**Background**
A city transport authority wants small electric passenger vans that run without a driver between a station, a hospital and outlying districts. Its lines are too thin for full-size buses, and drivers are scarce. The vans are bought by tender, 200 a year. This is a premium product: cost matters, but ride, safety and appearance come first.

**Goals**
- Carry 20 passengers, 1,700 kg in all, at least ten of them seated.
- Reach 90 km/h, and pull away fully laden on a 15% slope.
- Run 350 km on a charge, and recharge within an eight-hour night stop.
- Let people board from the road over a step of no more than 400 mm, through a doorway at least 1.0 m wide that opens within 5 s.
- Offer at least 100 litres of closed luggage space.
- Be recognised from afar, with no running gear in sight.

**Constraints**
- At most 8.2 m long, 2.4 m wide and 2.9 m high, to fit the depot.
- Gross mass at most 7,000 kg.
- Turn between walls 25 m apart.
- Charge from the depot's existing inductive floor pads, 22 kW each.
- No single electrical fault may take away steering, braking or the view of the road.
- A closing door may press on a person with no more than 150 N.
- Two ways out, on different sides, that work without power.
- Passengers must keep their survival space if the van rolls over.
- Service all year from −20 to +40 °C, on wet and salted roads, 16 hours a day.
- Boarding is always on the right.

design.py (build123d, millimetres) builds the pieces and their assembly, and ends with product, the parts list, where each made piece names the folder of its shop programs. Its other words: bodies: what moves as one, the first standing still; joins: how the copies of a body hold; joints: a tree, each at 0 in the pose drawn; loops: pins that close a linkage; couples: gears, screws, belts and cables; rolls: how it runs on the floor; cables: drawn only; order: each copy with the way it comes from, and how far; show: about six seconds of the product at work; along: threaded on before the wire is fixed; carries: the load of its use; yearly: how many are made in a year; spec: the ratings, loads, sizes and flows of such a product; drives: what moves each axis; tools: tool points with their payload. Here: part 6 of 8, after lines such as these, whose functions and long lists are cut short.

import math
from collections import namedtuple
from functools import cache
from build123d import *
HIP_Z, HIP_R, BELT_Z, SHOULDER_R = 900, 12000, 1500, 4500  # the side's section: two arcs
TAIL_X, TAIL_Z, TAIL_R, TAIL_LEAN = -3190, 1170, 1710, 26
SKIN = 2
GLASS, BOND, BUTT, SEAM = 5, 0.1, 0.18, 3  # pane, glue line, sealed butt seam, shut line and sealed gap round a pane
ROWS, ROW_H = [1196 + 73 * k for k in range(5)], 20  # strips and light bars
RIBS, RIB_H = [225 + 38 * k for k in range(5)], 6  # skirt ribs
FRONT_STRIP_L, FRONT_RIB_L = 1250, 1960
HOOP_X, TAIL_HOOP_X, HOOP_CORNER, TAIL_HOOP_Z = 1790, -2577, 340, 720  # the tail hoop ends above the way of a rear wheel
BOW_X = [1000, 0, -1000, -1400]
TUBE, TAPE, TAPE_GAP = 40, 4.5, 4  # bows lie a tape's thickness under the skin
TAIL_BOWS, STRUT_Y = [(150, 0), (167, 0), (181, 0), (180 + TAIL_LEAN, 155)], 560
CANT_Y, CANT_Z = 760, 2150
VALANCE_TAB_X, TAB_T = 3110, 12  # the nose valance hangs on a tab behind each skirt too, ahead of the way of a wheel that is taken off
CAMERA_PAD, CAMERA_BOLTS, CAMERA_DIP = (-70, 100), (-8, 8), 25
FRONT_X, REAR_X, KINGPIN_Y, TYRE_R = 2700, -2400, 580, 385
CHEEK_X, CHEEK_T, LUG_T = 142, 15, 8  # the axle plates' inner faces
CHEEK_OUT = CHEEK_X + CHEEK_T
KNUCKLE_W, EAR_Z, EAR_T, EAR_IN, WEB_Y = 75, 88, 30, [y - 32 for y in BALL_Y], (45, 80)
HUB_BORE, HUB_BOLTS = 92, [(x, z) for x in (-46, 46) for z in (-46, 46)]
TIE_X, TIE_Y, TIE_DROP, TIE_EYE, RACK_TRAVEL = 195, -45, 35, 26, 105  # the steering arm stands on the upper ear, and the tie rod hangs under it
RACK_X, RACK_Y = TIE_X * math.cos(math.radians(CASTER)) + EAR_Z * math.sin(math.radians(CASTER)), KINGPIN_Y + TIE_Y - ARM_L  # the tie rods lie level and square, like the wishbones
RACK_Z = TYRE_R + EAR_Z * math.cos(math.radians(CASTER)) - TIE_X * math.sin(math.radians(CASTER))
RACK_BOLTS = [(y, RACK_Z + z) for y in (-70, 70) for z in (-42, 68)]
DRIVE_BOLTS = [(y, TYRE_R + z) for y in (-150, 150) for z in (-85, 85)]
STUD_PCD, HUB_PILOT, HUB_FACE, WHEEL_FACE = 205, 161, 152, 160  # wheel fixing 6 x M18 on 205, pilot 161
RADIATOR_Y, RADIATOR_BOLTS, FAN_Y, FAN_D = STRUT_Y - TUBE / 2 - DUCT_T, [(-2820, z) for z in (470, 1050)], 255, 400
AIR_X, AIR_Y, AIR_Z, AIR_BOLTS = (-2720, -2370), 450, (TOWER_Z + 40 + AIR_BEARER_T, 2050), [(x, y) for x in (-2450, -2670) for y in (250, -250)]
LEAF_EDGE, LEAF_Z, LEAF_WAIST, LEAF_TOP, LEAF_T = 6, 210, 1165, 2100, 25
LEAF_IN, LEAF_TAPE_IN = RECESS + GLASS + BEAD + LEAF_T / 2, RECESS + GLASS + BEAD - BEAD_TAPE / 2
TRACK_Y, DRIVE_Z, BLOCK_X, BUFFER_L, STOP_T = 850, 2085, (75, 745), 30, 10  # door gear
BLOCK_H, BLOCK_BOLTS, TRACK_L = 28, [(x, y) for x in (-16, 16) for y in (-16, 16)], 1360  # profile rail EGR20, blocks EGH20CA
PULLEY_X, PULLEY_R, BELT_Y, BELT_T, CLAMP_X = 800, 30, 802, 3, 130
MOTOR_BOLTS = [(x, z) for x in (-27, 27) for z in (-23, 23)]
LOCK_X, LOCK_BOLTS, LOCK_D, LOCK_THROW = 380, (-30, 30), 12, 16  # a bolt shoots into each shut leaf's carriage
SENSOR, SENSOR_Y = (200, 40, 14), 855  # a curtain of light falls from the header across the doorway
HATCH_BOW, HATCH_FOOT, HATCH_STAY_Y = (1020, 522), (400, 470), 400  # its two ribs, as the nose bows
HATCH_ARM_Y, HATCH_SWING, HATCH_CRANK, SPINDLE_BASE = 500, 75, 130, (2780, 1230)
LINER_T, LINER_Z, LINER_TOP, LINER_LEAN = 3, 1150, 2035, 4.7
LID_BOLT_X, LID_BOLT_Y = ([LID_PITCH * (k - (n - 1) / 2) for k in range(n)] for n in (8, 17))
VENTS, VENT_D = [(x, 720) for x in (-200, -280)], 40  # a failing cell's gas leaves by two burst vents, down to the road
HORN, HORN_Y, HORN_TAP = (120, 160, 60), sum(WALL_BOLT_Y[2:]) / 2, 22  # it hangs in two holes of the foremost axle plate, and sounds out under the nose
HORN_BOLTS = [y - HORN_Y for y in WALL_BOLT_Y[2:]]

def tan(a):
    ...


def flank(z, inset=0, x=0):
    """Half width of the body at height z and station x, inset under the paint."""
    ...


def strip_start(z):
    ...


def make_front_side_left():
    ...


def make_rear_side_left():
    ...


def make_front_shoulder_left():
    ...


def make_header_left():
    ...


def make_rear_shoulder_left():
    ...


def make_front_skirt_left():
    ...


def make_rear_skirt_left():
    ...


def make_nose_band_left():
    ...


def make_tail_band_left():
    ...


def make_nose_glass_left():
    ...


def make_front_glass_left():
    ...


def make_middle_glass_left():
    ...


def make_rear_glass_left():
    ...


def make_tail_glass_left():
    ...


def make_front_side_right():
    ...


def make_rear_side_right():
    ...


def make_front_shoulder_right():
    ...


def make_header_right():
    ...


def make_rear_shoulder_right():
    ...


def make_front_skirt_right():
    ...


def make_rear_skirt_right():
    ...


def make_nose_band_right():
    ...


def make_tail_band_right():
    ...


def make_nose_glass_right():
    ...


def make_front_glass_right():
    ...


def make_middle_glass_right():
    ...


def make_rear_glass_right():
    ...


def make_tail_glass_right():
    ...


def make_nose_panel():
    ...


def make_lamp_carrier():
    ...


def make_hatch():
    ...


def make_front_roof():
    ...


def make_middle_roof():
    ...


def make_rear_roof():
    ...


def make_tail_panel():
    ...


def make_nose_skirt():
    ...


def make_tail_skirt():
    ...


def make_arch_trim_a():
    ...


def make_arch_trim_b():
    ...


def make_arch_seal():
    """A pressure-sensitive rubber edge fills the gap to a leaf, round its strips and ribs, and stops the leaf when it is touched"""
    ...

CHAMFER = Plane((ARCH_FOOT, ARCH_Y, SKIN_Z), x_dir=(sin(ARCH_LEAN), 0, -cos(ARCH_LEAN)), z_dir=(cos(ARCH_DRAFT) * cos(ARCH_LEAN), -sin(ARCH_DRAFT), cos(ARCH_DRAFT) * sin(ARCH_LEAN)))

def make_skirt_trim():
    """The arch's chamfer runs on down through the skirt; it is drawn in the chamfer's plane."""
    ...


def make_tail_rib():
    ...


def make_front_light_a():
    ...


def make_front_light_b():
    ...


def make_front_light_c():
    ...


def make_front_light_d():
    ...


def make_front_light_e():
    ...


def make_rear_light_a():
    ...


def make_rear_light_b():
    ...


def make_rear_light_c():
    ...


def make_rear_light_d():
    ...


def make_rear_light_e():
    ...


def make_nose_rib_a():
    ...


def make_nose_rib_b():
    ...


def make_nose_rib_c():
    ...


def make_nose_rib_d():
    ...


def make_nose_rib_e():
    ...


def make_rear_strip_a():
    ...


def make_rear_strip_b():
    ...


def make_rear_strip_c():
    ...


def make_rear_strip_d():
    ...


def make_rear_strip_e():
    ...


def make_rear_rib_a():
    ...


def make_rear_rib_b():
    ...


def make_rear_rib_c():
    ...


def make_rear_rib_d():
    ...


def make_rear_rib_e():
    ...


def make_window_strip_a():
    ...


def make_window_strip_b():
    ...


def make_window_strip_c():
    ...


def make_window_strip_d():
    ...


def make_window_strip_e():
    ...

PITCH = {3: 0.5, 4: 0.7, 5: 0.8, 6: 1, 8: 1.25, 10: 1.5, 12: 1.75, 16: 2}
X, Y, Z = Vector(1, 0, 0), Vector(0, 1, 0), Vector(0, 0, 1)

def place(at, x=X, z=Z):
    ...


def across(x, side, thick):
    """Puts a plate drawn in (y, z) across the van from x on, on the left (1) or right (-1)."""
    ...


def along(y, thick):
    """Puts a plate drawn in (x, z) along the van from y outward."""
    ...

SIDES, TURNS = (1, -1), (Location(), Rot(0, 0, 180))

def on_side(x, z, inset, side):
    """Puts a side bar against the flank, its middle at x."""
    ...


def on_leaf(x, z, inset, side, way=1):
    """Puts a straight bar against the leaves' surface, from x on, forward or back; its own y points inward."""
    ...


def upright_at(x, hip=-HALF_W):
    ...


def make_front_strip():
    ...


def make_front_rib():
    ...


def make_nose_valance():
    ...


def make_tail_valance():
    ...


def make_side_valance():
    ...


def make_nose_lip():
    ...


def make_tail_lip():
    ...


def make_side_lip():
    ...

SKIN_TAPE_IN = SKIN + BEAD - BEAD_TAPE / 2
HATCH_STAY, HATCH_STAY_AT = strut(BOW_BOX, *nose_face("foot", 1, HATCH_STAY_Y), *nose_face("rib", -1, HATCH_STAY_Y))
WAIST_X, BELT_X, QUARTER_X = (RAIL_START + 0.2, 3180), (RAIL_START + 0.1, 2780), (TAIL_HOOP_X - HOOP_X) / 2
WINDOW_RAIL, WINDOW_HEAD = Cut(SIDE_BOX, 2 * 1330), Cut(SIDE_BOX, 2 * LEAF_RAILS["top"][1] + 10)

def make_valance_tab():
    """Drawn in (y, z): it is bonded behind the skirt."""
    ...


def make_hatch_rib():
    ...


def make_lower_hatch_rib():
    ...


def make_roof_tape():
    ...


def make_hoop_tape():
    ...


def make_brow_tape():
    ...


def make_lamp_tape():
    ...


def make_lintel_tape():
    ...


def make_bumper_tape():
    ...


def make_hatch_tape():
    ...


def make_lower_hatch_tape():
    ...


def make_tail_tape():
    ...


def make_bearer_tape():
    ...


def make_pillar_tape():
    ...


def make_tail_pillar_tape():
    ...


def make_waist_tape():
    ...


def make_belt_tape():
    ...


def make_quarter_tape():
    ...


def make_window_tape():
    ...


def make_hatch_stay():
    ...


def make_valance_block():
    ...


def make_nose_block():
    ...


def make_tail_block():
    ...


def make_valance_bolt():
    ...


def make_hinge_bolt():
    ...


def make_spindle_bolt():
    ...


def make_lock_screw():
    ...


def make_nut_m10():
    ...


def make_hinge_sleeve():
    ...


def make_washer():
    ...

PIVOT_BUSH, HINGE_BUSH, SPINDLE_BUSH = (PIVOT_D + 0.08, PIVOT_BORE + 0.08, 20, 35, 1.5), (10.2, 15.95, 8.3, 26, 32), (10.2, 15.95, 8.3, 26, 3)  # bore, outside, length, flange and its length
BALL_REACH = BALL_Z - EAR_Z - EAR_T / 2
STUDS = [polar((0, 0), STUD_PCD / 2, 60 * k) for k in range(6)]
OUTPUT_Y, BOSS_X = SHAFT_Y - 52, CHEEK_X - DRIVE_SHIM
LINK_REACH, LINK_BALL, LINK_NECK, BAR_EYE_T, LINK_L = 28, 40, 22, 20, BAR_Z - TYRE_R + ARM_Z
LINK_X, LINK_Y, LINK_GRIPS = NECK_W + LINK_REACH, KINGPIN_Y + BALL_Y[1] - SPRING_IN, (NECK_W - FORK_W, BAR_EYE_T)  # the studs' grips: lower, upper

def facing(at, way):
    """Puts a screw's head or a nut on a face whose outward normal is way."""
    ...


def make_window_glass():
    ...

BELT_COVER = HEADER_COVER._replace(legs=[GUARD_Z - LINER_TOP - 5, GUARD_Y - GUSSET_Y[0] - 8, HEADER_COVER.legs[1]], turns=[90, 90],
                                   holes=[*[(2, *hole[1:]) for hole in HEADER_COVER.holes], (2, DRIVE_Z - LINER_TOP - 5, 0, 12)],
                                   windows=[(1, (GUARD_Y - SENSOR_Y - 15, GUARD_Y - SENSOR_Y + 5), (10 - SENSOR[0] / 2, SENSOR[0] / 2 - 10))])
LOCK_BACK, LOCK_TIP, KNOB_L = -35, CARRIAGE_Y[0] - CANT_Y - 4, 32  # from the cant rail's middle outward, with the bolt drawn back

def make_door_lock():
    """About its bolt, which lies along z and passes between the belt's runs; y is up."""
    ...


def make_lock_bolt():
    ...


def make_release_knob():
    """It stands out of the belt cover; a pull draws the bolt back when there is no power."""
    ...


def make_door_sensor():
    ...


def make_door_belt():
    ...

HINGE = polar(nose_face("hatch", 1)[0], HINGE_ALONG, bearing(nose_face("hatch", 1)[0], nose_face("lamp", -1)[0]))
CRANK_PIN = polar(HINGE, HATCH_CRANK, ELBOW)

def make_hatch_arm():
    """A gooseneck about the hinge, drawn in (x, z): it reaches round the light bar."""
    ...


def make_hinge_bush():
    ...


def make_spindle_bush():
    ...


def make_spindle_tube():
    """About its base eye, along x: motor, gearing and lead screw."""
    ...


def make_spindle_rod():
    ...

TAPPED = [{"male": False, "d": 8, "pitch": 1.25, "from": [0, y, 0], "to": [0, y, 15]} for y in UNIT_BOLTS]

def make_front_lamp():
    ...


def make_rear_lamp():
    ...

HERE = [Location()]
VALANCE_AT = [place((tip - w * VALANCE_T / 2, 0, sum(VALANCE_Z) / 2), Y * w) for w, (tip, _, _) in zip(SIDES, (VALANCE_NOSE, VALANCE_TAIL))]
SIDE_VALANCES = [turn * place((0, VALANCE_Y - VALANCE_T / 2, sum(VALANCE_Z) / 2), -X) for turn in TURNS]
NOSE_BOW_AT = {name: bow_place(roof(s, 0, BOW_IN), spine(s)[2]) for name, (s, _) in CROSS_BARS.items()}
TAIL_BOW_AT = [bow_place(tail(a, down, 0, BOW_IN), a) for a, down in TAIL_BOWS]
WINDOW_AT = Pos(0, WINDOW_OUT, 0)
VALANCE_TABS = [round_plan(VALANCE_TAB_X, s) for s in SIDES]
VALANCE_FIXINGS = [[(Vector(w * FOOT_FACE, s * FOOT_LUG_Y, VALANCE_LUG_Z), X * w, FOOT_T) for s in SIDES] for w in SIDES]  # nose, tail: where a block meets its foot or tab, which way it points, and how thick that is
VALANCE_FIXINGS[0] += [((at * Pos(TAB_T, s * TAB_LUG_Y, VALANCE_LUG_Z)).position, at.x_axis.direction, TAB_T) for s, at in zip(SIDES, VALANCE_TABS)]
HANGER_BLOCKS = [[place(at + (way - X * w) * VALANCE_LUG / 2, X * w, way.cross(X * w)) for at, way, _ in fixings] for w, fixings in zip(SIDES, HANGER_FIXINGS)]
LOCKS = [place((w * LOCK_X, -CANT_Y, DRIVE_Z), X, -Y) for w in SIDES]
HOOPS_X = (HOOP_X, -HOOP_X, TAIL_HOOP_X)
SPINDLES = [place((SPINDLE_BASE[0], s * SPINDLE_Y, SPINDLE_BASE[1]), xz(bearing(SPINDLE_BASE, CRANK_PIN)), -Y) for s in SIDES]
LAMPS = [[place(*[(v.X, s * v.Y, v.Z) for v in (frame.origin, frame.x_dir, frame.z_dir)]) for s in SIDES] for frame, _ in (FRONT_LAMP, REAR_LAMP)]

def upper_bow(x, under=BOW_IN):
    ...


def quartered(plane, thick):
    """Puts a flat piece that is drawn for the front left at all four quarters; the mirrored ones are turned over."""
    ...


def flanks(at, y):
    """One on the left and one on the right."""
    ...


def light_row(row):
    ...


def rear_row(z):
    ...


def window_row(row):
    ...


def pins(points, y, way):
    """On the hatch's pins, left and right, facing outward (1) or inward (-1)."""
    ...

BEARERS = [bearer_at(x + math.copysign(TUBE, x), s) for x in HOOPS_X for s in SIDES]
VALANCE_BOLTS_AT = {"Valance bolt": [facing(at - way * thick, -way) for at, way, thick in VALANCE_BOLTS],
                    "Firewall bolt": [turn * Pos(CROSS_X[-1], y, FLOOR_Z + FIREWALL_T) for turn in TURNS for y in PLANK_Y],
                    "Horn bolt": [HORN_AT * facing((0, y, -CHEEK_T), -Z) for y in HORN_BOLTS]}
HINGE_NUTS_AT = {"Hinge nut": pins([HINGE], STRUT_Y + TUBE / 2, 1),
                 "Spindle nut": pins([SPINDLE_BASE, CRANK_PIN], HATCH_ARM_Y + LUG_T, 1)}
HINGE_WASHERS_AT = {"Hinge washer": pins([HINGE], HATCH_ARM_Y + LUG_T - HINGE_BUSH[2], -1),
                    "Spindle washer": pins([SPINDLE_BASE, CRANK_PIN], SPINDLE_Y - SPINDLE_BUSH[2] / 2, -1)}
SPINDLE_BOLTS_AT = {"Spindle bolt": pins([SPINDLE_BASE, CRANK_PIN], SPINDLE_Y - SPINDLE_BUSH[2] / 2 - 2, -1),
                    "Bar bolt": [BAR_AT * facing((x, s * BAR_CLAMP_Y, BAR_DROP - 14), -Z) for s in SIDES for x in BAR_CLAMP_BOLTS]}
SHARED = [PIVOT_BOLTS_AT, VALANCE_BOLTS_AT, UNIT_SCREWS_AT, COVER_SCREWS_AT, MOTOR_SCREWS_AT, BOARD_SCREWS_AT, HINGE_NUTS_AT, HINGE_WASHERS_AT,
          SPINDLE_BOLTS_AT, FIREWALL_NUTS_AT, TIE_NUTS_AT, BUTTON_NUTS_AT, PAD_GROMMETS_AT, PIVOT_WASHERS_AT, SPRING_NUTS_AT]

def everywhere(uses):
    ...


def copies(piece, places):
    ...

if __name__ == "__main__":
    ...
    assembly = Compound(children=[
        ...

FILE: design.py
        *copies(make_door_belt(), [Pos(0, -BELT_Y, DRIVE_Z)]),  # Door belt
        *copies(make_door_lock(), LOCKS),  # Door lock
        *copies(make_lock_bolt(), LOCKS),  # Lock bolt
        *copies(make_release_knob(), [at * Pos(0, 0, LOCK_BACK) for at in LOCKS]),  # Release knob
        *copies(make_lock_screw(), [facing((w * LOCK_X + x, -CANT_Y, CANT_Z - 45), -Z) for w in SIDES for x in LOCK_BOLTS]),  # Lock screw
        *copies(make_door_sensor(), [Pos(w * LOCK_X, -SENSOR_Y, LINER_TOP + BELT_COVER.thick) for w in SIDES]),  # Door sensor
        *copies(make_hatch(), HERE),  # Hatch
        *copies(make_hatch_rib(), [NOSE_BOW_AT["rib"]]),  # Hatch rib
        *copies(make_hatch_tape(), [NOSE_BOW_AT["rib"]]),  # Hatch tape
        *copies(make_lower_hatch_rib(), [NOSE_BOW_AT["foot"]]),  # Lower hatch rib
        *copies(make_lower_hatch_tape(), [NOSE_BOW_AT["foot"]]),  # Lower hatch tape
        *copies(make_hatch_stay(), flanks(HATCH_STAY_AT, HATCH_STAY_Y)),  # Hatch stay
        *copies(make_hatch_arm(), [Pos(HINGE[0], 0, HINGE[1]) * along(s * HATCH_ARM_Y, LUG_T) for s in SIDES]),  # Hatch arm
        *copies(make_hinge_sleeve(), pins([HINGE], STRUT_Y - TUBE / 2, 1)),  # Hinge sleeve
        *copies(make_hinge_bush(), pins([HINGE], HATCH_ARM_Y + LUG_T, -1)),  # Hinge bush
        *copies(make_washer(), everywhere(HINGE_WASHERS_AT)),  # Hinge washer
        *copies(make_hinge_bolt(), pins([HINGE], HATCH_ARM_Y + LUG_T - HINGE_BUSH[2] - 2, -1)),  # Hinge bolt
        *copies(make_nut_m10(), everywhere(HINGE_NUTS_AT)),  # Hinge nut
        *copies(make_spindle_tube(), SPINDLES),  # Spindle tube
        *copies(make_spindle_rod(), SPINDLES),  # Spindle rod
        *copies(make_spindle_bush(), pins([SPINDLE_BASE, CRANK_PIN], HATCH_ARM_Y - SPINDLE_BUSH[4], -1)),  # Spindle bush
        *copies(make_spindle_bolt(), everywhere(SPINDLE_BOLTS_AT)),  # Spindle bolt
        *copies(make_roof_tape(), [upper_bow(x) for x in BOW_X]),  # Roof tape
        *copies(make_hoop_tape(), [upper_bow(x) for x in HOOPS_X]),  # Hoop tape
        *copies(make_bearer_tape(), BEARERS),  # Bearer tape
        *copies(make_pillar_tape(), [upright_at(x, s * flank(HIP_Z, 0, x)) for x in HOOPS_X[:2] for s in SIDES]),  # Pillar tape
        *copies(make_tail_pillar_tape(), [upright_at(TAIL_HOOP_X, s * flank(HIP_Z, 0, TAIL_HOOP_X)) for s in SIDES]),  # Tail pillar tape
        *copies(make_waist_tape(), [on_side(sum(WAIST_X) / 2, HIP_Z, SKIN_TAPE_IN, s) for s in SIDES]),  # Waist tape
        *copies(make_belt_tape(), [on_side(sum(BELT_X) / 2, BELT_Z + SEAM / 2, SKIN_TAPE_IN, s) for s in SIDES]),  # Belt tape
        *copies(make_quarter_tape(), [on_side(QUARTER_X, z, SKIN_TAPE_IN, s) for z in (HIP_Z, BELT_Z + SEAM / 2) for s in SIDES]),  # Quarter tape
        *copies(make_window_tape(), [WINDOW_AT * on_leaf(-WINDOW_RAIL.length / 2, LEAF_WAIST, LEAF_TAPE_IN, 1)]),  # Window tape
        *copies(make_brow_tape(), [NOSE_BOW_AT["brow"]]),  # Brow tape
        *copies(make_lamp_tape(), [NOSE_BOW_AT["lamp"]]),  # Lamp tape
        *copies(make_lintel_tape(), [NOSE_BOW_AT["hatch"]]),  # Lintel tape
        *copies(make_bumper_tape(), [NOSE_BOW_AT["bumper"]]),  # Bumper tape
        *copies(make_tail_tape(), TAIL_BOW_AT),  # Tail tape
        *copies(make_window_glass(), [WINDOW_AT]),  # Window glass
        *copies(make_arch_trim_a(), TURNS),  # Arch trim a
        *copies(make_arch_trim_b(), TURNS),  # Arch trim b
        *copies(make_arch_seal(), TURNS[1:]),  # Arch seal
        *copies(make_skirt_trim(), quartered(CHAMFER, SKIN)),  # Skirt trim
        *copies(make_front_side_left(), HERE),  # Front side left
        *copies(make_front_side_right(), HERE),  # Front side right
        *copies(make_rear_side_left(), HERE),  # Rear side left
        *copies(make_rear_side_right(), HERE),  # Rear side right
        *copies(make_front_shoulder_left(), HERE),  # Front shoulder left
        *copies(make_front_shoulder_right(), HERE),  # Front shoulder right
        *copies(make_header_left(), HERE),  # Header left
        *copies(make_header_right(), HERE),  # Header right
        *copies(make_rear_shoulder_left(), HERE),  # Rear shoulder left
        *copies(make_rear_shoulder_right(), HERE),  # Rear shoulder right
        *copies(make_front_skirt_left(), HERE),  # Front skirt left
        *copies(make_front_skirt_right(), HERE),  # Front skirt right
        *copies(make_rear_skirt_left(), HERE),  # Rear skirt left
        *copies(make_rear_skirt_right(), HERE),  # Rear skirt right
        *copies(make_nose_band_left(), HERE),  # Nose band left
        *copies(make_nose_band_right(), HERE),  # Nose band right
        *copies(make_tail_band_left(), HERE),  # Tail band left
        *copies(make_tail_band_right(), HERE),  # Tail band right
        *copies(make_nose_glass_left(), HERE),  # Nose glass left
        *copies(make_nose_glass_right(), HERE),  # Nose glass right
        *copies(make_front_glass_left(), HERE),  # Front glass left
        *copies(make_front_glass_right(), HERE),  # Front glass right
        *copies(make_middle_glass_left(), HERE),  # Middle glass left
        *copies(make_middle_glass_right(), HERE),  # Middle glass right
        *copies(make_rear_glass_left(), HERE),  # Rear glass left
        *copies(make_rear_glass_right(), HERE),  # Rear glass right
        *copies(make_tail_glass_left(), HERE),  # Tail glass left
        *copies(make_tail_glass_right(), HERE),  # Tail glass right
        *copies(make_nose_panel(), HERE),  # Nose panel
        *copies(make_lamp_carrier(), HERE),  # Lamp carrier
        *copies(make_front_roof(), HERE),  # Front roof
        *copies(make_middle_roof(), HERE),  # Middle roof
        *copies(make_rear_roof(), HERE),  # Rear roof
        *copies(make_tail_panel(), HERE),  # Tail panel
        *copies(make_nose_skirt(), HERE),  # Nose skirt
        *copies(make_tail_skirt(), HERE),  # Tail skirt
        *copies(make_front_lamp(), LAMPS[0]),  # Front lamp
        *copies(make_rear_lamp(), LAMPS[1]),  # Rear lamp
        *copies(make_front_strip(), [on_side(strip_start(z) + FRONT_STRIP_L / 2, z, -BOND, s) for z in ROWS for s in SIDES]),  # Front strip
        *copies(make_front_rib(), [on_side(strip_start(z) + FRONT_RIB_L / 2, z, -BOND, s) for z in RIBS for s in SIDES]),  # Front rib
        *copies(make_front_light_a(), light_row(0)),  # Front light a
        *copies(make_front_light_b(), light_row(1)),  # Front light b
        *copies(make_front_light_c(), light_row(2)),  # Front light c
        *copies(make_front_light_d(), light_row(3)),  # Front light d
        *copies(make_front_light_e(), light_row(4)),  # Front light e
        *copies(make_rear_light_a(), light_row(0)),  # Rear light a
        *copies(make_rear_light_b(), light_row(1)),  # Rear light b
        *copies(make_rear_light_c(), light_row(2)),  # Rear light c
        *copies(make_rear_light_d(), light_row(3)),  # Rear light d
        *copies(make_rear_light_e(), light_row(4)),  # Rear light e
        *copies(make_rear_strip_a(), rear_row(ROWS[0])),  # Rear strip a
        *copies(make_rear_strip_b(), rear_row(ROWS[1])),  # Rear strip b
        *copies(make_rear_strip_c(), rear_row(ROWS[2])),  # Rear strip c
        *copies(make_rear_strip_d(), rear_row(ROWS[3])),  # Rear strip d
        *copies(make_rear_strip_e(), rear_row(ROWS[4])),  # Rear strip e
        *copies(make_window_strip_a(), window_row(0)),  # Window strip a
        *copies(make_window_strip_b(), window_row(1)),  # Window strip b
        *copies(make_window_strip_c(), window_row(2)),  # Window strip c
        *copies(make_window_strip_d(), window_row(3)),  # Window strip d
        *copies(make_window_strip_e(), window_row(4)),  # Window strip e
        *copies(make_rear_rib_a(), rear_row(RIBS[0])),  # Rear rib a
        *copies(make_rear_rib_b(), rear_row(RIBS[1])),  # Rear rib b
        *copies(make_rear_rib_c(), rear_row(RIBS[2])),  # Rear rib c
        *copies(make_rear_rib_d(), rear_row(RIBS[3])),  # Rear rib d
        *copies(make_rear_rib_e(), rear_row(RIBS[4])),  # Rear rib e
        *copies(make_nose_rib_a(), [Pos(0, 0, RIBS[0] - RIB_H / 2)]),  # Nose rib a
        *copies(make_nose_rib_b(), [Pos(0, 0, RIBS[1] - RIB_H / 2)]),  # Nose rib b
        *copies(make_nose_rib_c(), [Pos(0, 0, RIBS[2] - RIB_H / 2)]),  # Nose rib c
        *copies(make_nose_rib_d(), [Pos(0, 0, RIBS[3] - RIB_H / 2)]),  # Nose rib d
        *copies(make_nose_rib_e(), [Pos(0, 0, RIBS[4] - RIB_H / 2)]),  # Nose rib e
        *copies(make_tail_rib(), [Pos((RIBS[0] - z) * tan(TAIL_LEAN), 0, z - RIB_H / 2) for z in RIBS]),  # Tail rib
        *copies(make_nose_valance(), VALANCE_AT[:1]),  # Nose valance
        *copies(make_tail_valance(), VALANCE_AT[1:]),  # Tail valance
        *copies(make_side_valance(), SIDE_VALANCES),  # Side valance
        *copies(make_nose_lip(), VALANCE_AT[:1]),  # Nose lip
        *copies(make_tail_lip(), VALANCE_AT[1:]),  # Tail lip
        *copies(make_side_lip(), SIDE_VALANCES),  # Side lip
        *copies(make_valance_tab(), [at * across(0, s, TAB_T) for s, at in zip(SIDES, VALANCE_TABS)]),  # Valance tab
        *copies(make_valance_block(), [place(at, way) for fixings in VALANCE_FIXINGS for at, way, _ in fixings]),  # Valance block
        *copies(make_nose_block(), HANGER_BLOCKS[0]),  # Nose block
        *copies(make_tail_block(), HANGER_BLOCKS[1]),  # Tail block
        *copies(make_valance_bolt(), everywhere(VALANCE_BOLTS_AT)),  # Valance bolt
    ])


# ==== The product

COUNT, PIECES, JOINS = {use: len(places) for uses in SHARED for use, places in uses.items()}, {}, []
LISTED = {use: (list(uses)[0], sum(COUNT[earlier] for earlier in list(uses)[:k])) for uses in SHARED for k, use in enumerate(uses)}  # a use's part, and how many of its copies come before


def made(material, finish, counts):
    COUNT.update(counts)
    PIECES.update({name: {"folder": name.lower().replace(" ", "_"), "material": material, "finish": finish} for name in counts})


def bought(name, count, what, **more):
    COUNT[name], PIECES[name] = count, {"bought": what, **more}


def thread(male, d, pitch, start, end):
    return {"male": male, "d": d, "pitch": pitch, "from": list(start), "to": list(end)}

def handed(*names):
    return {f"{name} {side}": 1 for name in names for side in ("left", "right")}


def rows(name, count, first=None):
    return {f"{name} {row}": first if first and row == "a" else count for row in "abcde"}


def named(spec):
    """The copies in a list such as "Sill; Spacer-1,2": all of a piece, or those with the given numbers."""
    parts = [part.strip().partition("-") for part in spec.split(";")]
    copy = lambda k, piece, before=0: f"{piece}-{before + int(k)}"
    return [copy(k, *LISTED.get(name, [name])) for name, _, numbers in parts for k in (numbers.split(",") if numbers else range(1, COUNT[name] + 1))]


def share(spec, k, among):
    """The k-th share of each piece's copies, where they are dealt out among so many."""
    return "; ".join(f"{name}-" + ",".join(str(i + 1) for i in range(k * COUNT[name] // among, (k + 1) * COUNT[name] // among)) for name in map(str.strip, spec.split(";")))


def in_turn(kind, many, few):
    """Joins the copies of the first list to those of the second, which starts again when it runs out."""
    JOINS.extend([a, named(few)[k % len(named(few))], kind] for k, a in enumerate(named(many)))


def in_lots(kind, many, few):
    """Joins an equal lot of the first list to each copy of the second."""
    JOINS.extend([a, named(few)[k * len(named(few)) // len(named(many))], kind] for k, a in enumerate(named(many)))


def all_to_all(kind, first, second):
    JOINS.extend([a, b, kind] for a in named(first) for b in named(second))


GOLD, BLACK, FRAME, BRIGHT, DARK = "#dcc38e paint", "#0c0c0e paint", "#26282b paint", "aluminium", "#1c1d20 plastic"
made("structural steel S355", FRAME, {
    "Sill": 1, "Door sill": 1, "Crossmember": 3, "Rail member": 1, "End member": 2, "End stub": 4, "Bay rail": 6, "Seat rail": 5, "Axle plate": 4, "Spacer": 10, "Spring lug": 8, "Front link": 2, "Rear link": 2, "Front brace": 2, "Front web": 2, "Rear web": 2, "Wall stay": 2,
    "Toe lug": 2, "Front crash rail": 2, "Rear crash rail": 2, "Crash beam": 2, "Front tie": 1, "Rear tie": 1, "Nose hanger": 2, "Tail hanger": 2, "Valance stay": 4, "Spindle lug": 2,
    "Front hoop": 1, "Rear hoop": 1, "Tail hoop": 1, "Pillar foot": 4, "Front end gusset": 2, "Rear end gusset": 2, "Cant rail": 2, "High gusset": 4, "Low gusset": 4,
    "Roof bow": 4, "Brow bow": 1, "Lamp bow": 1, "Lintel bow": 1, "Bumper bow": 1, "Tail bow": 4, "Brow strut": 2, "Glass strut": 2, "Hinge strut": 2, "Hatch strut": 2,
    "Top tail strut": 2, "Mid tail strut": 2, "Low tail strut": 2, "Rear cant": 2, "Waist rail": 2, "Belt rail": 2, "Quarter rail": 4, "Window post": 3, "Window rail": 1,
    "Stop bracket": 3, "Track bracket": 2, "Track bar": 2, "Motor bracket": 1, "Idler bracket": 1, "Cover lug": 16, "Battery plate": 3, "Rear bay plate": 1, "Front bay plate": 1,
    "Hatch rib": 1, "Lower hatch rib": 1, "Hatch stay": 2, "Hatch arm": 2, "Seat foot": 5, "Pedestal": 5, "Seat spine": 5,
    "Front ring": 1, "Rear ring": 1, "Ring foot": 8, "Ring gusset": 8, "Cant stub": 4, "Glass bearer": 6, "Belt tail strut": 2, "Camera arm": 6, "Window head": 1, "Window hanger": 2,
    "Wall beam": 1, "Bar carrier": 1, "Firewall": 2, "Dock bracket": 6, "Tray side": 6, "Tray end": 6, "Battery lid": 3,
    "Release bracket": 1, "Radiator cheek": 2, "Duct floor": 1, "Duct roof": 1, "Air bearer": 2})
made("structural steel S355", BLACK, {"Stile": 2, "Stile rib": 2, "Leaf stay": 2, "Bottom rail": 2, "Leaf rail": 2, "Leaf lip": 2, "Top rail": 2, "Carriage plate": 2, "Belt arm": 2})
made("alloy steel 42CrMo4", "zinc steel", {"Pivot shaft": 8})
made("aluminium 7075-T6", BRIGHT, {"Wishbone": 8, "Knuckle": 4, "Steering arm": 4})
made("phosphor bronze", "bronze", {"Hinge bush": 2, "Spindle bush": 4})
made("acetal (POM)", "black plastic", {"Guide shoe": 6})
made("aluminium 6063-T6", BLACK, {"Headrest rail": 2, "Air duct": 2})
made("aluminium 6063-T6", BRIGHT, {"Threshold": 1, "Leaf strip": 10, "Leaf rib": 20, "Front rib": 10, **rows("Window strip", 1), **rows("Rear rib", 2)})
made("aluminium 6063-T6", "#f3e7c8 paint", {"Front strip": 10, **rows("Rear strip", 2)})
made("aluminium 6061-T6", BLACK, {"Valance block": 6, "Nose block": 2, "Tail block": 2, "Valance tab": 2})
made("aluminium 5052-H32", BRIGHT, {**rows("Nose rib", 1), "Tail rib": 5})
made("aluminium 5052-H32", GOLD, {**handed("Front side", "Rear side", "Front shoulder", "Header", "Rear shoulder"), "Nose panel": 1, "Hatch": 1, "Front roof": 1, "Middle roof": 1,
                                  "Rear roof": 1, "Tail panel": 1, "Arch trim a": 2, "Arch trim b": 2})
made("aluminium 5052-H32", BLACK, {**handed("Front skirt", "Rear skirt", "Nose band", "Tail band"), "Lamp carrier": 1, "Nose skirt": 1, "Tail skirt": 1, "Leaf panel a": 2, "Leaf panel b": 2,
                                   "Nose valance": 1, "Tail valance": 1, "Side valance": 2, "Header cover": 6, "Belt cover": 2, "Front hanger": 1, "Rear hanger": 1, "Bench base": 2, "Seat shell": 5,
                                   "Bench grille": 2, "Camera bracket": 6, "Skirt trim": 4, **{f"{name} {hand}": 1 for name in ("Leaf liner", "Window reveal", "Door reveal") for hand in "ab"}})
made("acrylic", "#f4f8ff plastic", rows("Front light", 2, 1))
made("acrylic", "#c01818 plastic", rows("Rear light", 2, 1))
made("acrylic", DARK, {"Front bulkhead": 1, "Rear bulkhead": 1})
made("plywood", "#4a4c52 paint", {"Plain plank": 2, "Door plank": 1, "Outer plank": 1, "Inner plank": 1, "End plank": 8, "Service plank": 2, "End wall": 2, "Ledge": 1})
made("ABS V0", DARK, {"Luggage tub": 1, "Wheel housing": 4, "Headliner": 1, "Cove": 2, "Upper liner": 4, "Door liner": 2, "Wall liner": 2, "Door card": 2,
                      "Front cant wall": 2, "Rear cant wall": 2, "Header shelf": 4})
made("PC V0", "clear", {"Board cover": 2})
made("foam", "#ecebe6 plastic", {"Seat pad": 5, "Head pad": 5, "Bench cushion": 2, "Bench back": 2, "Headrest": 8, "Wall pad": 2})
made("FR4", "green plastic", {"Controller board": 2})

for pane, kg in {"Nose glass": 7, "Front glass": 4, "Middle glass": 10, "Rear glass": 9, "Tail glass": 3}.items():
    for name in handed(pane):
        bought(name, 1, "bent laminated safety glass, 5 mm, dark tint" + ", clear before the cameras" * (pane in ("Nose glass", "Tail glass")), material="glass", finish="#0b1220 paint", grams=1000 * kg)
for name, kg in {"Leaf glass a": 13, "Leaf glass b": 13, "Window glass": 25}.items():
    bought(name, 1, "bent toughened safety glass, 5 mm, grey tint", material="glass", finish="#34383a paint", grams=1000 * kg)
for name, count in {"Roof tape": 4, "Hoop tape": 3, "Brow tape": 1, "Lamp tape": 1, "Lintel tape": 1, "Bumper tape": 1, "Tail tape": 4, "Hatch tape": 1, "Lower hatch tape": 1}.items():
    bought(name, count, "structural glazing foam tape 24 x 4.5", material="foam", finish="black rubber", grams=120)
bought("Bearer tape", 6, "structural glazing foam tape 24 x 4.5", material="foam", finish="black rubber", grams=20)
for name, count in {"Pillar tape": 4, "Tail pillar tape": 2, "Waist tape": 2, "Belt tape": 2, "Quarter tape": 4, "Window tape": 1, "Stile tape": 2, "Stay tape": 2, "Bottom tape": 2, "Leaf tape": 2, "Top tape": 4}.items():
    bought(name, count, "structural acrylic foam tape, 2.3 thick", material="foam", finish="black rubber", grams=60)
# Screws from M12 up are of grade 10.9; every screw that has no lock nut gets medium thread locker
for name, count, standard in [
        ("Bay bolt", 30, "ISO4017 M10x16"), ("Edge bolt", 36, "ISO4017 M8x12"), ("Pad bolt", 4, "ISO4017 M8x40"), ("Valance bolt", 10, "ISO4017 M8x35"), ("Pivot bolt", 16, "ISO4017 M16x40"),
        ("Rack bolt", 4, "ISO4017 M12x35"), ("Hinge bolt", 2, "ISO4017 M10x100"), ("Spindle bolt", 4, "ISO4017 M10x35"), ("Hub screw", 16, "ISO4762 M12x50"), ("Caliper screw", 8, "ISO4762 M16x40"),
        ("Arm screw", 8, "ISO4762 M16x90"), ("Arm dowel", 4, "ISO2338 12x40"), ("Seat screw", 10, "ISO4762 M10x40"), ("Unit screw", 20, "ISO4762 M8x16"), ("Step screw", 11, "ISO10642 M8x40"),
        ("Cover screw", 16, "ISO7380 M6x12"), ("Block screw", 16, "ISO4762 M5x12"), ("Motor screw", 4, "ISO4762 M5x16"), ("Shoe screw", 18, "ISO10642 M6x40"), ("Set screw", 1, "ISO4026 M5x10"),
        ("Clamp screw", 4, "ISO4762 M4x16"), ("Board screw", 8, "ISO4762 M3x8"), ("Lower spring nut", 4, "ISO7040 M16"), ("Wall nut", 8, "ISO7040 M8"),
        ("Idler nut", 1, "ISO7040 M12"), ("Hinge nut", 2, "ISO7040 M10"), ("Hinge washer", 2, "ISO7089 M10"), ("Standoff", 8, "STANDOFF M3x8"), ("Cover post", 4, "STANDOFF M3x50"),
        ("Firewall nut", 8, "CLINCH M6"), ("Front wall screw", 4, "ISO7380 M8x30"), ("Rear wall screw", 4, "ISO7380 M8x40"), ("Lock screw", 4, "ISO4762 M6x25")]:
    bought(name, count, standard)

STEEL, CAST, CASE = ({"material": "steel", "finish": "zinc steel"}, {"material": "aluminium", "finish": "aluminium"}, {"material": "aluminium", "finish": "dark grey paint"})
BALL_JOINT, TIE_ROD = "sealed suspension ball joint, 50 ball, M20", "tie rod 310 with two sealed ball ends, M16"
AIR_STRUT, HUB_UNIT = "air spring strut (rolling-lobe pneumatic cylinder, 200 bore) with damper, bump rubber and height sensor", "double-row wheel hub unit with speed sensor, 6 x M18 on 205"
SHAFT, DRIVE_UNIT = "half shaft with two constant-velocity joints", "drive unit 400 V 200 kW, 6000 N m peak at the axle: motor, inverter, 14:1 gearbox, differential and parking lock"
RACK, GEARMOTOR = "steer-by-wire rack with two 48 V 1.75 kW motors", "brushless motor 48 V 120 W with 15:1 gearbox, with encoder and brake"  # the brake lets go without power, so that a hand can open the doors once their locks are drawn
SPINDLE, BUTTON_UNIT = "tailgate spindle actuator 48 V 60 W, self-locking", "emergency stop button, 22 mm, two channels"
WHEEL, DOOR_GUIDE = "steel wheel 17.5 x 6.75 with tyre 215/75 R17.5 135/133 J, mounted", "profile rail guide EGR20 x 1360 with two blocks EGH20CA"
BAR, DROP_LINK = "anti-roll bar 28, spring steel, with two bushed saddle clamps", "drop link with two sealed ball ends, 40 ball, M16"
LOCK = "bolt lock actuator: gear motor 48 V 15 W with two position switches and a lever for two release cables; the bolt keeps its place without power"
bought("Pivot bush", 16, "flanged PTFE-lined plain bush 25 x 28 x 21.5", material="bronze", finish="bronze", grams=25)
bought("Idler screw", 1, "ISO 7379 shoulder screw 16 x 20, M12", **STEEL, grams=85, threads=[thread(True, 12, 1.75, (0, 0, -20), (0, 0, -43))])
bought("Wheel nut", 24, "wheel nut M18 x 1.5 with captive washer", **STEEL, grams=75, threads=[thread(False, 18, 1.5, (0, 0, 0), (0, 0, 22))])
bought("Axle nut", 2, "prevailing-torque axle lock nut M24 x 1.5", **STEEL, grams=120, threads=[thread(False, 24, 1.5, (0, 0, 0), (0, 0, 20))])
for name, count, d, high in (("Ball nut", 8, 20, 22), ("Tie nut", 8, 16, 19)):
    bought(name, count, f"prevailing-torque flange lock nut M{d}, class 10", **STEEL, grams=round(d**3 / 80), threads=[thread(False, d, {**PITCH, 20: 2.5}[d], (0, 0, 0), (0, 0, high))])
bought("Pivot washer", 16, "DIN 7349 heavy washer 17 x 40 x 6", **STEEL, grams=48)
for name, length, threaded, grams in (("Upper spring bolt", 100, 38, 190), ("Lower spring bolt", 180, 44, 315)):
    bought(name, 4, f"ISO 4014 hexagon bolt M16 x {length}, class 10.9, plain shank", **STEEL, grams=grams, threads=[thread(True, 16, 2, (0, 0, threaded - length), (0, 0, -length))])
bought("Eye sleeve", 8, "hardened steel sleeve 28 x 16.2 x 44", **STEEL, grams=140)
bought("Slip sleeve", 4, "hardened steel sleeve 25 x 16.2 x 51", **STEEL, grams=115)
for name, count, grams in (("Nose lip", 1, 2200), ("Tail lip", 1, 1400), ("Side lip", 2, 1300)):
    bought(name, count, "EPDM skirt lip profile, 50 deep", material="rubber", finish=BLACK, grams=grams)
bought("Pivot shim", 16, "laminated peel shim 25 x 40", **STEEL, grams=14)
bought("Drive shim", 8, "laminated peel shim 17 x 44", **STEEL, grams=20)
for side in ("left", "right"):
    bought(f"Anti roll bar {side}", 1, BAR, material="steel", finish=FRAME, grams=2900)
    bought(f"Drop link {side}", 1, DROP_LINK, **STEEL, grams=850)
bought("Bar clamp", 2, BAR, **STEEL, grams=600)
for name, grip in zip(("Lower link stud", "Upper link stud"), LINK_GRIPS):
    bought(name, 2, DROP_LINK, **STEEL, grams=420, threads=[thread(True, 16, 2, (0, 0, 6 - LINK_REACH - grip), (0, 0, -22 - LINK_REACH - grip))])
bought("Ball socket", 8, BALL_JOINT, **STEEL, grams=700)
bought("Ball stud", 8, BALL_JOINT, **STEEL, grams=850, threads=[thread(True, 20, 2.5, (0, 0, 2 - BALL_REACH - EAR_T), (0, 0, -24 - BALL_REACH - EAR_T))])
bought("Tie rod", 4, TIE_ROD, **STEEL, grams=2000)
bought("Tie stud", 8, TIE_ROD, **STEEL, grams=430, threads=[thread(True, 16, 2, (0, 0, 2 - TIE_DROP - EAR_T), (0, 0, -22 - TIE_DROP - EAR_T))])
bought("Spring piston", 4, AIR_STRUT, **CAST, grams=5500)
bought("Spring bellows", 4, AIR_STRUT, material="aluminium", finish="black rubber", grams=5000)
bought("Hub carrier", 4, HUB_UNIT, **STEEL, grams=4200, threads=[thread(False, 12, 1.75, (x, WEB_Y[1], z), (x, WEB_Y[1] + 15, z)) for x, z in HUB_BOLTS])
bought("Hub", 4, HUB_UNIT, **STEEL, grams=8500, threads=[thread(True, 18, 1.5, (x, WHEEL_FACE, z), (x, HUB_FACE + 48, z)) for x, z in STUDS])
bought("Brake disc", 4, "ventilated brake disc 330 x 28", material="cast iron", finish="cast iron", grams=10000)
bought("Caliper", 2, "four-piston brake caliper with pads", **CASE, grams=7000)
bought("Parking caliper", 2, "four-piston brake caliper with pads and electric parking brake 48 V 200 W", **CASE, grams=8200)
bought("Rim", 4, WHEEL, material="steel", finish=FRAME, grams=24000)
bought("Tyre", 4, WHEEL, material="rubber", finish="black rubber", grams=27000)
bought("Outer joint", 2, SHAFT, **STEEL, grams=3200, threads=[thread(True, 24, 1.5, (0, HUB_FACE - 2, 0), (0, HUB_FACE + 24, 0))])
bought("Half shaft", 2, SHAFT, **STEEL, grams=3500)
bought("Joint cage", 4, SHAFT, **STEEL, grams=140)
bought("Inner joint", 2, SHAFT, **STEEL, grams=2900)
bought("Drive case", 1, DRIVE_UNIT, **CAST, grams=104000, threads=[thread(False, 16, 2, (w * BOSS_X, y, z - TYRE_R), (w * (BOSS_X - 32), y, z - TYRE_R)) for w in SIDES for y, z in DRIVE_BOLTS])
bought("Drive output", 2, DRIVE_UNIT, **STEEL, grams=1700)
bought("Rack housing", 1, RACK, **CAST, grams=17000, threads=[thread(False, 12, 1.75, (RACK_X - CHEEK_OUT, y, z - RACK_Z), (RACK_X - CHEEK_OUT - 25, y, z - RACK_Z)) for y, z in RACK_BOLTS])
bought("Rack bar", 1, RACK, **STEEL, grams=3500)
bought("Battery module", 30, "LFP battery module 12.8 V 5.3 kWh with cooling plate, protection board and thermistors", **CAST, grams=35000)
bought("Pack switch", 3, "battery tray switch box 400 V: contactor, 400 A fuse, cell monitor, and a sealed, touch-proof blind-mate plug", **CASE, grams=4200)
bought("Power dock", 3, "floating blind-mate battery socket 400 V 400 A, with signal and interlock contacts, IP67", material="plastic", finish="orange plastic", grams=900)
bought("Coolant plug", 3, "blind-mate coolant coupling, two dry-break ways, plug half", **CAST, grams=700)
bought("Coolant dock", 3, "floating blind-mate coolant coupling, two dry-break ways, socket half", **CAST, grams=700)
bought("Burst vent", 6, "battery vent M40: breather membrane and burst disc, 0.3 bar", **CAST, grams=45, threads=[thread(True, VENT_D, 1.5, (0, 0, 0), (0, 0, 14))])
bought("Vent nut", 6, "lock nut M40 x 1.5", **CAST, grams=12, threads=[thread(False, VENT_D, 1.5, (0, 0, 0), (0, 0, 6))])
bought("Lid gasket", 3, "self-adhesive flame-retardant silicone foam gasket strip, 26 x 2.4, with 1.5 stop rings at the screws", material="rubber", finish="black rubber", grams=90)
bought("Coolant manifold", 6, "battery coolant manifold with ten push-in ports", material="plastic", finish="black plastic", grams=900)
for name, count, what, kg in [
        ("Junction box", 1, "400 V junction box: two contactors, precharge, 400 A fuse, branch fuses, service disconnect, insulation monitor, battery manager", 28),
        ("Converter", 2, "DC-DC converter 400 V to 48 V, 5 kW, liquid-cooled, with fused outlets", 9),
        ("Heat pump", 1, "heat pump 400 V 7 kW with chiller, liquid-cooled condenser, three coolant pumps, valves, and three 2 l expansion vessels with filling and 1.5 bar relief valves", 45),
        ("Backup battery", 2, "LFP battery 48 V 20 Ah with protection board, thermistor and fused outlets", 11),
        ("Brake unit", 1, "redundant electro-hydraulic brake unit 48 V 800 W: two circuits, each with its own pump, controller and supply", 12),
        ("Compressor", 1, "air compressor 48 V 600 W with dryer and relief valve", 8), ("Valve block", 1, "four-corner air valve block 48 V 40 W", 2), ("Reservoir", 1, "air reservoir 14 l, 16 bar", 7)]:
    bought(name, count, what + ", IP67", **CASE, grams=1000 * kg, threads=TAPPED)
bought("Horn", 1, "electronic horn and pedestrian warning sounder 48 V 50 W, IP67", **CASE, grams=900, threads=[thread(False, 8, 1.25, (0, y, 0), (0, y, HORN_TAP)) for y in HORN_BOLTS])
bought("Charging pad", 1, "inductive charging receiver 400 V 22 kW with rectifier", **CASE, grams=30000)
bought("Radiator", 1, "radiator 1076 x 660 with two fans, 48 V 400 W together", **CAST, grams=21000,
       threads=[thread(False, 8, 1.25, (x, s * RADIATOR_Y, z), (x, s * (RADIATOR_Y - 15), z)) for s in SIDES for x, z in RADIATOR_BOLTS])
bought("Computer", 2, "driving computer 48 V 200 W with modem, inertial unit and satellite receiver", **CASE, grams=4000, threads=TAPPED)
bought("Body controller", 2, "body controller 48 V 30 A with an electronic fuse and a driver for each outlet", **CASE, grams=1500, threads=TAPPED)
bought("Air unit", 1, "cabin air unit 48 V 450 W, 1100 m3/h, 8 kW: intake hood with water trap, fresh and return air flap, filter, coil and blower", material="plastic", finish="black plastic", grams=24000,
       threads=[thread(False, 8, 1.25, (x, y, AIR_Z[0]), (x, y, AIR_Z[0] + 15)) for x, y in AIR_BOLTS])
bought("Air vent", 2, "cabin exhaust vent with non-return flaps", material="plastic", finish="black plastic", grams=600, threads=TAPPED)
bought("Deck plate", 2, "screw-out deck plate 200 with O-ring", material="plastic", finish="dark grey plastic", grams=450)
bought("Camera", 12, "heated camera 12 V 3 W, 120 degree lens, power over coax", material="plastic", finish="black plastic", grams=40, threads=[thread(False, 3, 0.5, (0, y, 0), (0, y, 6)) for y in CAMERA_BOLTS])
for name, what in (("Front lamp", "60 W: white beam and amber indicator"), ("Rear lamp", "30 W: red, amber and white reversing")):
    bought(name, 2, f"LED lamp 48 V {what}; a driver and five strips with collimators", material="plastic", finish="black plastic", grams=250)
bought("Screen", 2, "32 inch touch screen 48 V 45 W", material="glass", finish="black plastic", grams=6000)
bought("Stop button", 2, BUTTON_UNIT, material="plastic", finish="red plastic", grams=60, threads=[thread(True, 22, 1, (0, 0, 0), (0, 0, -14))])
bought("Button nut", 2, "panel nut M22 x 1", material="plastic", finish="black plastic", grams=4, threads=[thread(False, 22, 1, (0, 0, 0), (0, 0, 6))])
bought("Release handle", 2, "emergency door release: T-handle with two Bowden cables and a switch, 22 mm", material="plastic", finish="red plastic", grams=150, threads=[thread(True, 22, 1, (0, 0, 0), (0, 0, -14))])
bought("Hammer", 2, "emergency glass hammer in a self-adhesive clip", material="plastic", finish="red plastic", grams=170)  # the toughened window is the second exit
for name, count, what, grams in [*[(f"Header seal {hand}", 1, "EPDM lip seal with a moulded end", 130) for hand in "ab"], ("Window seal", 1, "closed-cell EPDM filler strip", 200), ("Door seal", 1, "hollow EPDM door seal with moulded corners", 1700),
                                 ("Arch seal", 1, "pressure-sensitive EPDM safety edge", 1200)]:
    bought(name, count, what, material="rubber", finish="black rubber", grams=grams)
bought("Shoe shim", 6, "laminated peel shim 56 x 20", **STEEL, grams=16)
bought("Block shim", 4, "laminated peel shim 44 x 42", **STEEL, grams=20)
bought("Grommet", 48, "rubber cable grommet sleeve 25 x 21 x 62", material="rubber", finish="black rubber", grams=12)
bought("Pad grommet", 1, "rubber membrane grommet 25 x 17 x 6", material="rubber", finish="black rubber", grams=4)
bought("Wall grommet", 10, "split rubber membrane grommet 22 x 9 x 5", material="rubber", finish="black rubber", grams=4)
bought("Hinge sleeve", 2, "steel spacer sleeve 16 x 10.5 x 40", material="steel", finish=FRAME, grams=36)
bought("Edge seal", 2, "hollow door edge seal", material="rubber", finish="black rubber", grams=350)
bought("Door track", 2, DOOR_GUIDE, **STEEL, grams=2830)
bought("Door block", 4, DOOR_GUIDE, **STEEL, grams=240, threads=[thread(False, 5, 0.8, (x, y, -BLOCK_H), (x, y, 7.5 - BLOCK_H)) for x, y in BLOCK_BOLTS])
bought("Door buffer", 4, "rubber-metal buffer 20 x 30, M6 x 10", material="rubber", finish="black rubber", grams=20, threads=[thread(True, 6, 1, (0, 0, 0), (0, 0, -STOP_T))])
bought("Belt clamp", 2, "toothed clamp plate for belt HTD 5M x 15", **CAST, grams=25)
bought("Door motor", 1, GEARMOTOR, **CASE, grams=2200, threads=[thread(False, 5, 0.8, (x, y, 0), (x, y, -14)) for x, y in MOTOR_BOLTS])
bought("Door motor shaft", 1, GEARMOTOR, **STEEL, grams=200)
bought("Door pulley", 1, "timing pulley HTD 5M, 38 teeth, bore 12", **CAST, grams=150, threads=[thread(False, 5, 0.8, (6, 0, 0), (PULLEY_R, 0, 0))])
bought("Door idler", 1, "idler pulley HTD 5M, 38 teeth, with bearings", **CAST, grams=160)
bought("Door belt", 1, "timing belt HTD 5M x 15, 3390 long", material="rubber", finish="black rubber", grams=200)
bought("Door lock", 2, LOCK, **CASE, grams=450)
bought("Lock bolt", 2, LOCK, **STEEL, grams=90, threads=[thread(False, 6, 1, (0, 0, LOCK_BACK), (0, 0, LOCK_BACK + 14))])
bought("Release knob", 2, "red pull knob with stem, M6 x 10", material="plastic", finish="red plastic", grams=25, threads=[thread(True, 6, 1, (0, 0, 0), (0, 0, 10))])
bought("Door sensor", 2, "infrared door safety curtain 48 V 3 W", material="plastic", finish="black plastic", grams=150)
bought("Spindle tube", 2, SPINDLE, **CASE, grams=1100)
bought("Spindle rod", 2, SPINDLE, **STEEL, grams=250)

# The frame is one weldment
SILLS, MEMBERS = "Sill; Door sill", "Crossmember; Rail member"
all_to_all("weld", SILLS, MEMBERS)
in_turn("weld", "End stub; Dock bracket", SILLS)
in_turn("weld", "End stub; End member-1,1,2,2", "Front web; Rear web")
in_turn("weld", "Bay rail", f"End member-2; {MEMBERS}; End member-1")
in_lots("weld", "End stub", "Bay rail-6,1")
all_to_all("weld", "Seat rail-1,2,3", "Crossmember-3; Rail member")
all_to_all("weld", "Seat rail-4,5", "Crossmember-1,2")
all_to_all("weld", "Spacer-1,2,3,4,9,10", "Axle plate-1,2")
all_to_all("weld", "Spacer-5,6,7,8", "Axle plate-3,4")
in_lots("weld", "Spring lug", "Spacer-1,2,5,6")
all_to_all("weld", "Front link; Front brace", "End member-1; Axle plate-2")
all_to_all("weld", "Rear link", "End member-2; Axle plate-3")
in_lots("weld", "Front web; Rear web", "Axle plate-2,3")
in_turn("weld", "Front link; Front brace; Rail member-1,1", "Front web")
in_turn("weld", "Rear link", "Rear web")
all_to_all("weld", "Wall stay", "Axle plate-2; Wall beam")
all_to_all("weld", "Bar carrier", "Front crash rail")
all_to_all("weld", "Front crash rail; Front tie", "Axle plate-1")
all_to_all("weld", "Rear crash rail; Rear tie; Toe lug", "Axle plate-4")
in_lots("weld", "Front crash rail; Rear crash rail", "Crash beam")
in_lots("weld", "Hatch strut; Low tail strut", "Crash beam")
in_turn("weld", "Nose hanger; Tail hanger; Spindle lug", "Front crash rail; Crash beam-2,2; Axle plate-1,1")
in_turn("weld", "Pillar foot; Valance stay; Window post", f"{SILLS}; {SILLS}; {SILLS}; {SILLS}; Sill-1,1,1")
all_to_all("weld", "Front hoop", "Pillar foot-1,2; Front end gusset; Brow strut; Waist rail; Belt rail")
all_to_all("weld", "Rear hoop", "Pillar foot-3,4; Rear end gusset; Rear cant; Quarter rail")
all_to_all("weld", "Tail hoop", "Rear tie; Rear cant; Top tail strut; Quarter rail")
in_turn("weld", "Ring foot", SILLS)
in_lots("weld", "Ring foot", "Front ring; Rear ring")
in_turn("weld", "Ring gusset", "Front ring-1,1; Rear ring-1,1")
in_turn("weld", "Ring gusset-1,2,3,4; High gusset; Low gusset", "Cant rail")
in_turn("weld", "Ring gusset-5,6,7,8; Front end gusset; Rear end gusset", "Cant stub")
in_lots("weld", "Glass bearer", "Front hoop; Rear hoop; Tail hoop")
in_turn("weld", "Camera arm", "Glass strut; Glass strut; Mid tail strut")
in_lots("weld", "High gusset; Low gusset", "Roof bow")
in_lots("weld", "Brow strut; Glass strut; Hinge strut; Hatch strut", "Brow bow; Lamp bow; Lintel bow; Bumper bow")
in_lots("weld", "Glass strut; Hinge strut; Hatch strut", "Brow bow; Lamp bow; Lintel bow")
in_lots("weld", "Top tail strut; Mid tail strut; Belt tail strut; Low tail strut", "Tail bow")
in_lots("weld", "Mid tail strut; Belt tail strut; Low tail strut", "Tail bow-1,2,3")
all_to_all("weld", "Front tie", "Waist rail")
all_to_all("weld", "Window rail", "Window post")
all_to_all("weld", "Window hanger", "Window head; Cant rail-1")
all_to_all("weld", "Stop bracket; Track bracket; Motor bracket; Idler bracket", "Cant rail-2")
in_turn("weld", "Stop bracket-1,3; Stop bracket-2,2; Track bracket", "Track bar")
in_turn("weld", "Cover lug-1,2,5,6,9,10,13,14", "Cant rail-1")
in_turn("weld", "Cover lug-3,4,7,8,11,12,15,16", "Cant rail-2")
in_turn("weld", "Hinge sleeve", "Hinge strut")
in_turn("weld", "Release bracket; Radiator cheek", "Door sill; Low tail strut")
all_to_all("weld", "Radiator cheek", "Duct floor; Duct roof")
all_to_all("weld", "Air bearer", "Axle plate-3,4")
# Running gear, battery and electrics
in_lots("press", "Grommet", f"End member-2,2; {MEMBERS}; End member-1,1")
in_lots("weld", "Tray side", "Battery plate")
in_lots("weld", "Tray end", "Battery plate")
in_turn("glue", "Lid gasket; Coolant plug", "Battery lid; Tray end-2,4,6")
in_lots("press", "Pivot bush", "Wishbone")
in_turn("press", "Ball socket; Arm dowel", "Wishbone; Knuckle")
in_turn("press", "Inner joint", "Drive output")  # a sliding spline with a snap ring, as the outer joint is splined into its hub
in_turn("press", "Pad grommet; Cant grommet", "Rear bay plate; Front cant wall")
for pressed in ("Standoff", "Cover post", "Wall grommet", "Firewall nut"):
    in_lots("press", pressed, "Firewall")
for bay in range(3):
    modules = named(share("Battery module", bay, 3))
    in_turn("glue", "; ".join(modules[:5]) + f"; Pack switch-{bay + 1}", f"Battery plate-{bay + 1}")
    all_to_all("weld", share("Tray side", bay, 3), share("Tray end", bay, 3))
    nuts = named(share("Lid nut", bay, 3))
    in_lots("press", "; ".join(nuts[:2 * len(LID_BOLT_Y)]), share("Tray side", bay, 3))
    in_lots("press", "; ".join(nuts[2 * len(LID_BOLT_Y):]), share("Tray end", bay, 3))
    all_to_all("glue", share("Coolant manifold", bay, 3), "; ".join(modules[:5:2]))
    in_turn("glue", "; ".join(modules[5:]), "; ".join(modules[:5]))
in_lots("glue", "Wheel housing", "Front tie; Rear tie")
in_turn("glue", "Camera bracket; Door sensor", "Header cover-1,6,3,4; Belt cover; Belt cover")
all_to_all("glue", "Luggage tub", "Front crash rail")
# Cabin
all_to_all("glue", "Plain plank; Door plank; Outer plank; Inner plank", MEMBERS)  # the seams between the planks are caulked
all_to_all("glue", "End plank-1,2,3,4; Service plank-1", "Rail member")
all_to_all("glue", "End plank-5,6,7,8; Service plank-2", "Crossmember-1")
in_turn("glue", "End plank-1,2,3,4; Service plank-1", "End stub-2,2; End member-1; End stub-1,1")
in_turn("glue", "End plank-5,6,7,8; Service plank-2", "End stub-4,4; End member-2; End stub-3,3")
in_turn("glue", "Header seal b; Header seal a; Window seal; Hammer", "Belt cover; Window head; Ledge-1,1")
in_turn("glue", "Deck plate", "Service plank")
in_turn("weld", "Seat foot; Seat spine", "Pedestal")
in_turn("glue", "Seat spine; Seat pad; Head pad", "Seat shell")
in_lots("press", "Grille nut", "Bench base")
in_turn("glue", "Bench base; Bench back; Headrest rail; Cove; Front bulkhead; Rear bulkhead", "End wall")
in_turn("glue", "Front bulkhead; Rear bulkhead", "Cove")
in_turn("glue", "Bench cushion; End plank-3,7", "Bench base")
in_lots("glue", "Headrest", "Headrest rail")
in_lots("glue", "Upper liner", "End wall")
in_turn("glue", "Door liner; Wall liner", "End wall")
in_turn("glue", "Upper liner", "Header cover-1,2,6,5")
all_to_all("glue", "Wall liner", "Window post-2; Ledge")
in_turn("glue", "Wall liner; Wall pad", "Window post-3,1; Wall liner")
in_turn("glue", "Door liner", "End plank-1,5")
in_turn("glue", "Roof bow-1,3", "Front hanger; Rear hanger")
all_to_all("weld", "Air duct", "Front hanger; Rear hanger")
all_to_all("glue", "Air duct", "Headliner; Cove")
in_turn("glue", "Air unit", "Rear bulkhead")
in_turn("glue", "High gusset-1,2; Low gusset-1,2", "Front cant wall; Rear cant wall")
in_turn("glue", "Front end gusset; Rear end gusset", "Front cant wall; Rear cant wall")
in_turn("glue", "Header shelf", "Front cant wall; Rear cant wall")
in_turn("glue", "Window reveal a; Door reveal b; Door reveal a; Window reveal b", "Upper liner")
in_turn("glue", "Door reveal b; Door reveal a", "Door liner")
all_to_all("glue", "Door seal", "Door reveal a; Door reveal b; Threshold")
all_to_all("glue", "Window glass", "Window reveal a; Window reveal b")
in_turn("glue", "Screen", "Cove")  # each hangs on a keyhole plate that is bonded there
# Door leaves, window and hatch
in_turn("weld", "Bottom rail; Leaf rail; Top rail; Stile rib", "Stile")
in_turn("weld", "Leaf lip", "Leaf rail")
in_turn("weld", "Bottom rail; Leaf rail", "Leaf stay")
in_turn("weld", "Top rail; Belt arm", "Carriage plate")
in_turn("glue", "Edge seal", "Stile")
in_turn("glue", "Stile tape; Stay tape; Bottom tape; Leaf tape; Top tape; Window tape", "Stile; Leaf stay; Bottom rail; Leaf rail; Top rail; Window head-1,1; Window rail")
in_turn("glue", "Stile tape; Leaf tape; Top tape-1,2", "Leaf glass b; Leaf glass a")
in_turn("glue", "Stile tape; Leaf tape; Bottom tape; Stay tape", "Leaf panel b-1; Leaf panel a-1")
in_turn("glue", "Leaf rail; Leaf stay; Bottom rail; Door card", "Leaf liner b; Leaf liner a")
in_lots("glue", "Leaf strip", "Leaf glass b; Leaf glass a")
in_lots("glue", "Leaf rib", "Leaf panel b-1; Leaf panel a-1; Leaf panel a-2; Leaf panel b-2")
all_to_all("glue", "Window tape", "Leaf panel a-2; Leaf panel b-2; Window glass")
in_turn("glue", "Window post-1,3", "Leaf panel b-2; Leaf panel a-2")
all_to_all("glue", "Window glass", "; ".join(rows("Window strip", 1)) + "; Arch trim a-1; Arch trim b-1; Top tape-3,4")
all_to_all("weld", "Hatch rib", "Hatch arm; Hatch stay")
all_to_all("weld", "Lower hatch rib", "Hatch stay")
all_to_all("glue", "Hatch tape", "Hatch rib; Hatch")
all_to_all("glue", "Lower hatch tape", "Lower hatch rib; Hatch")
# Skins, glass and trim are bonded on
in_turn("weld", "Valance block", "; ".join(name for name, fixings in zip(("Nose valance", "Tail valance"), VALANCE_FIXINGS) for _ in fixings))
in_lots("weld", "Nose block; Tail block", "Nose valance; Tail valance")
in_turn("weld", "Skirt trim", "Front skirt left; Front skirt right; Rear skirt left; Rear skirt right")
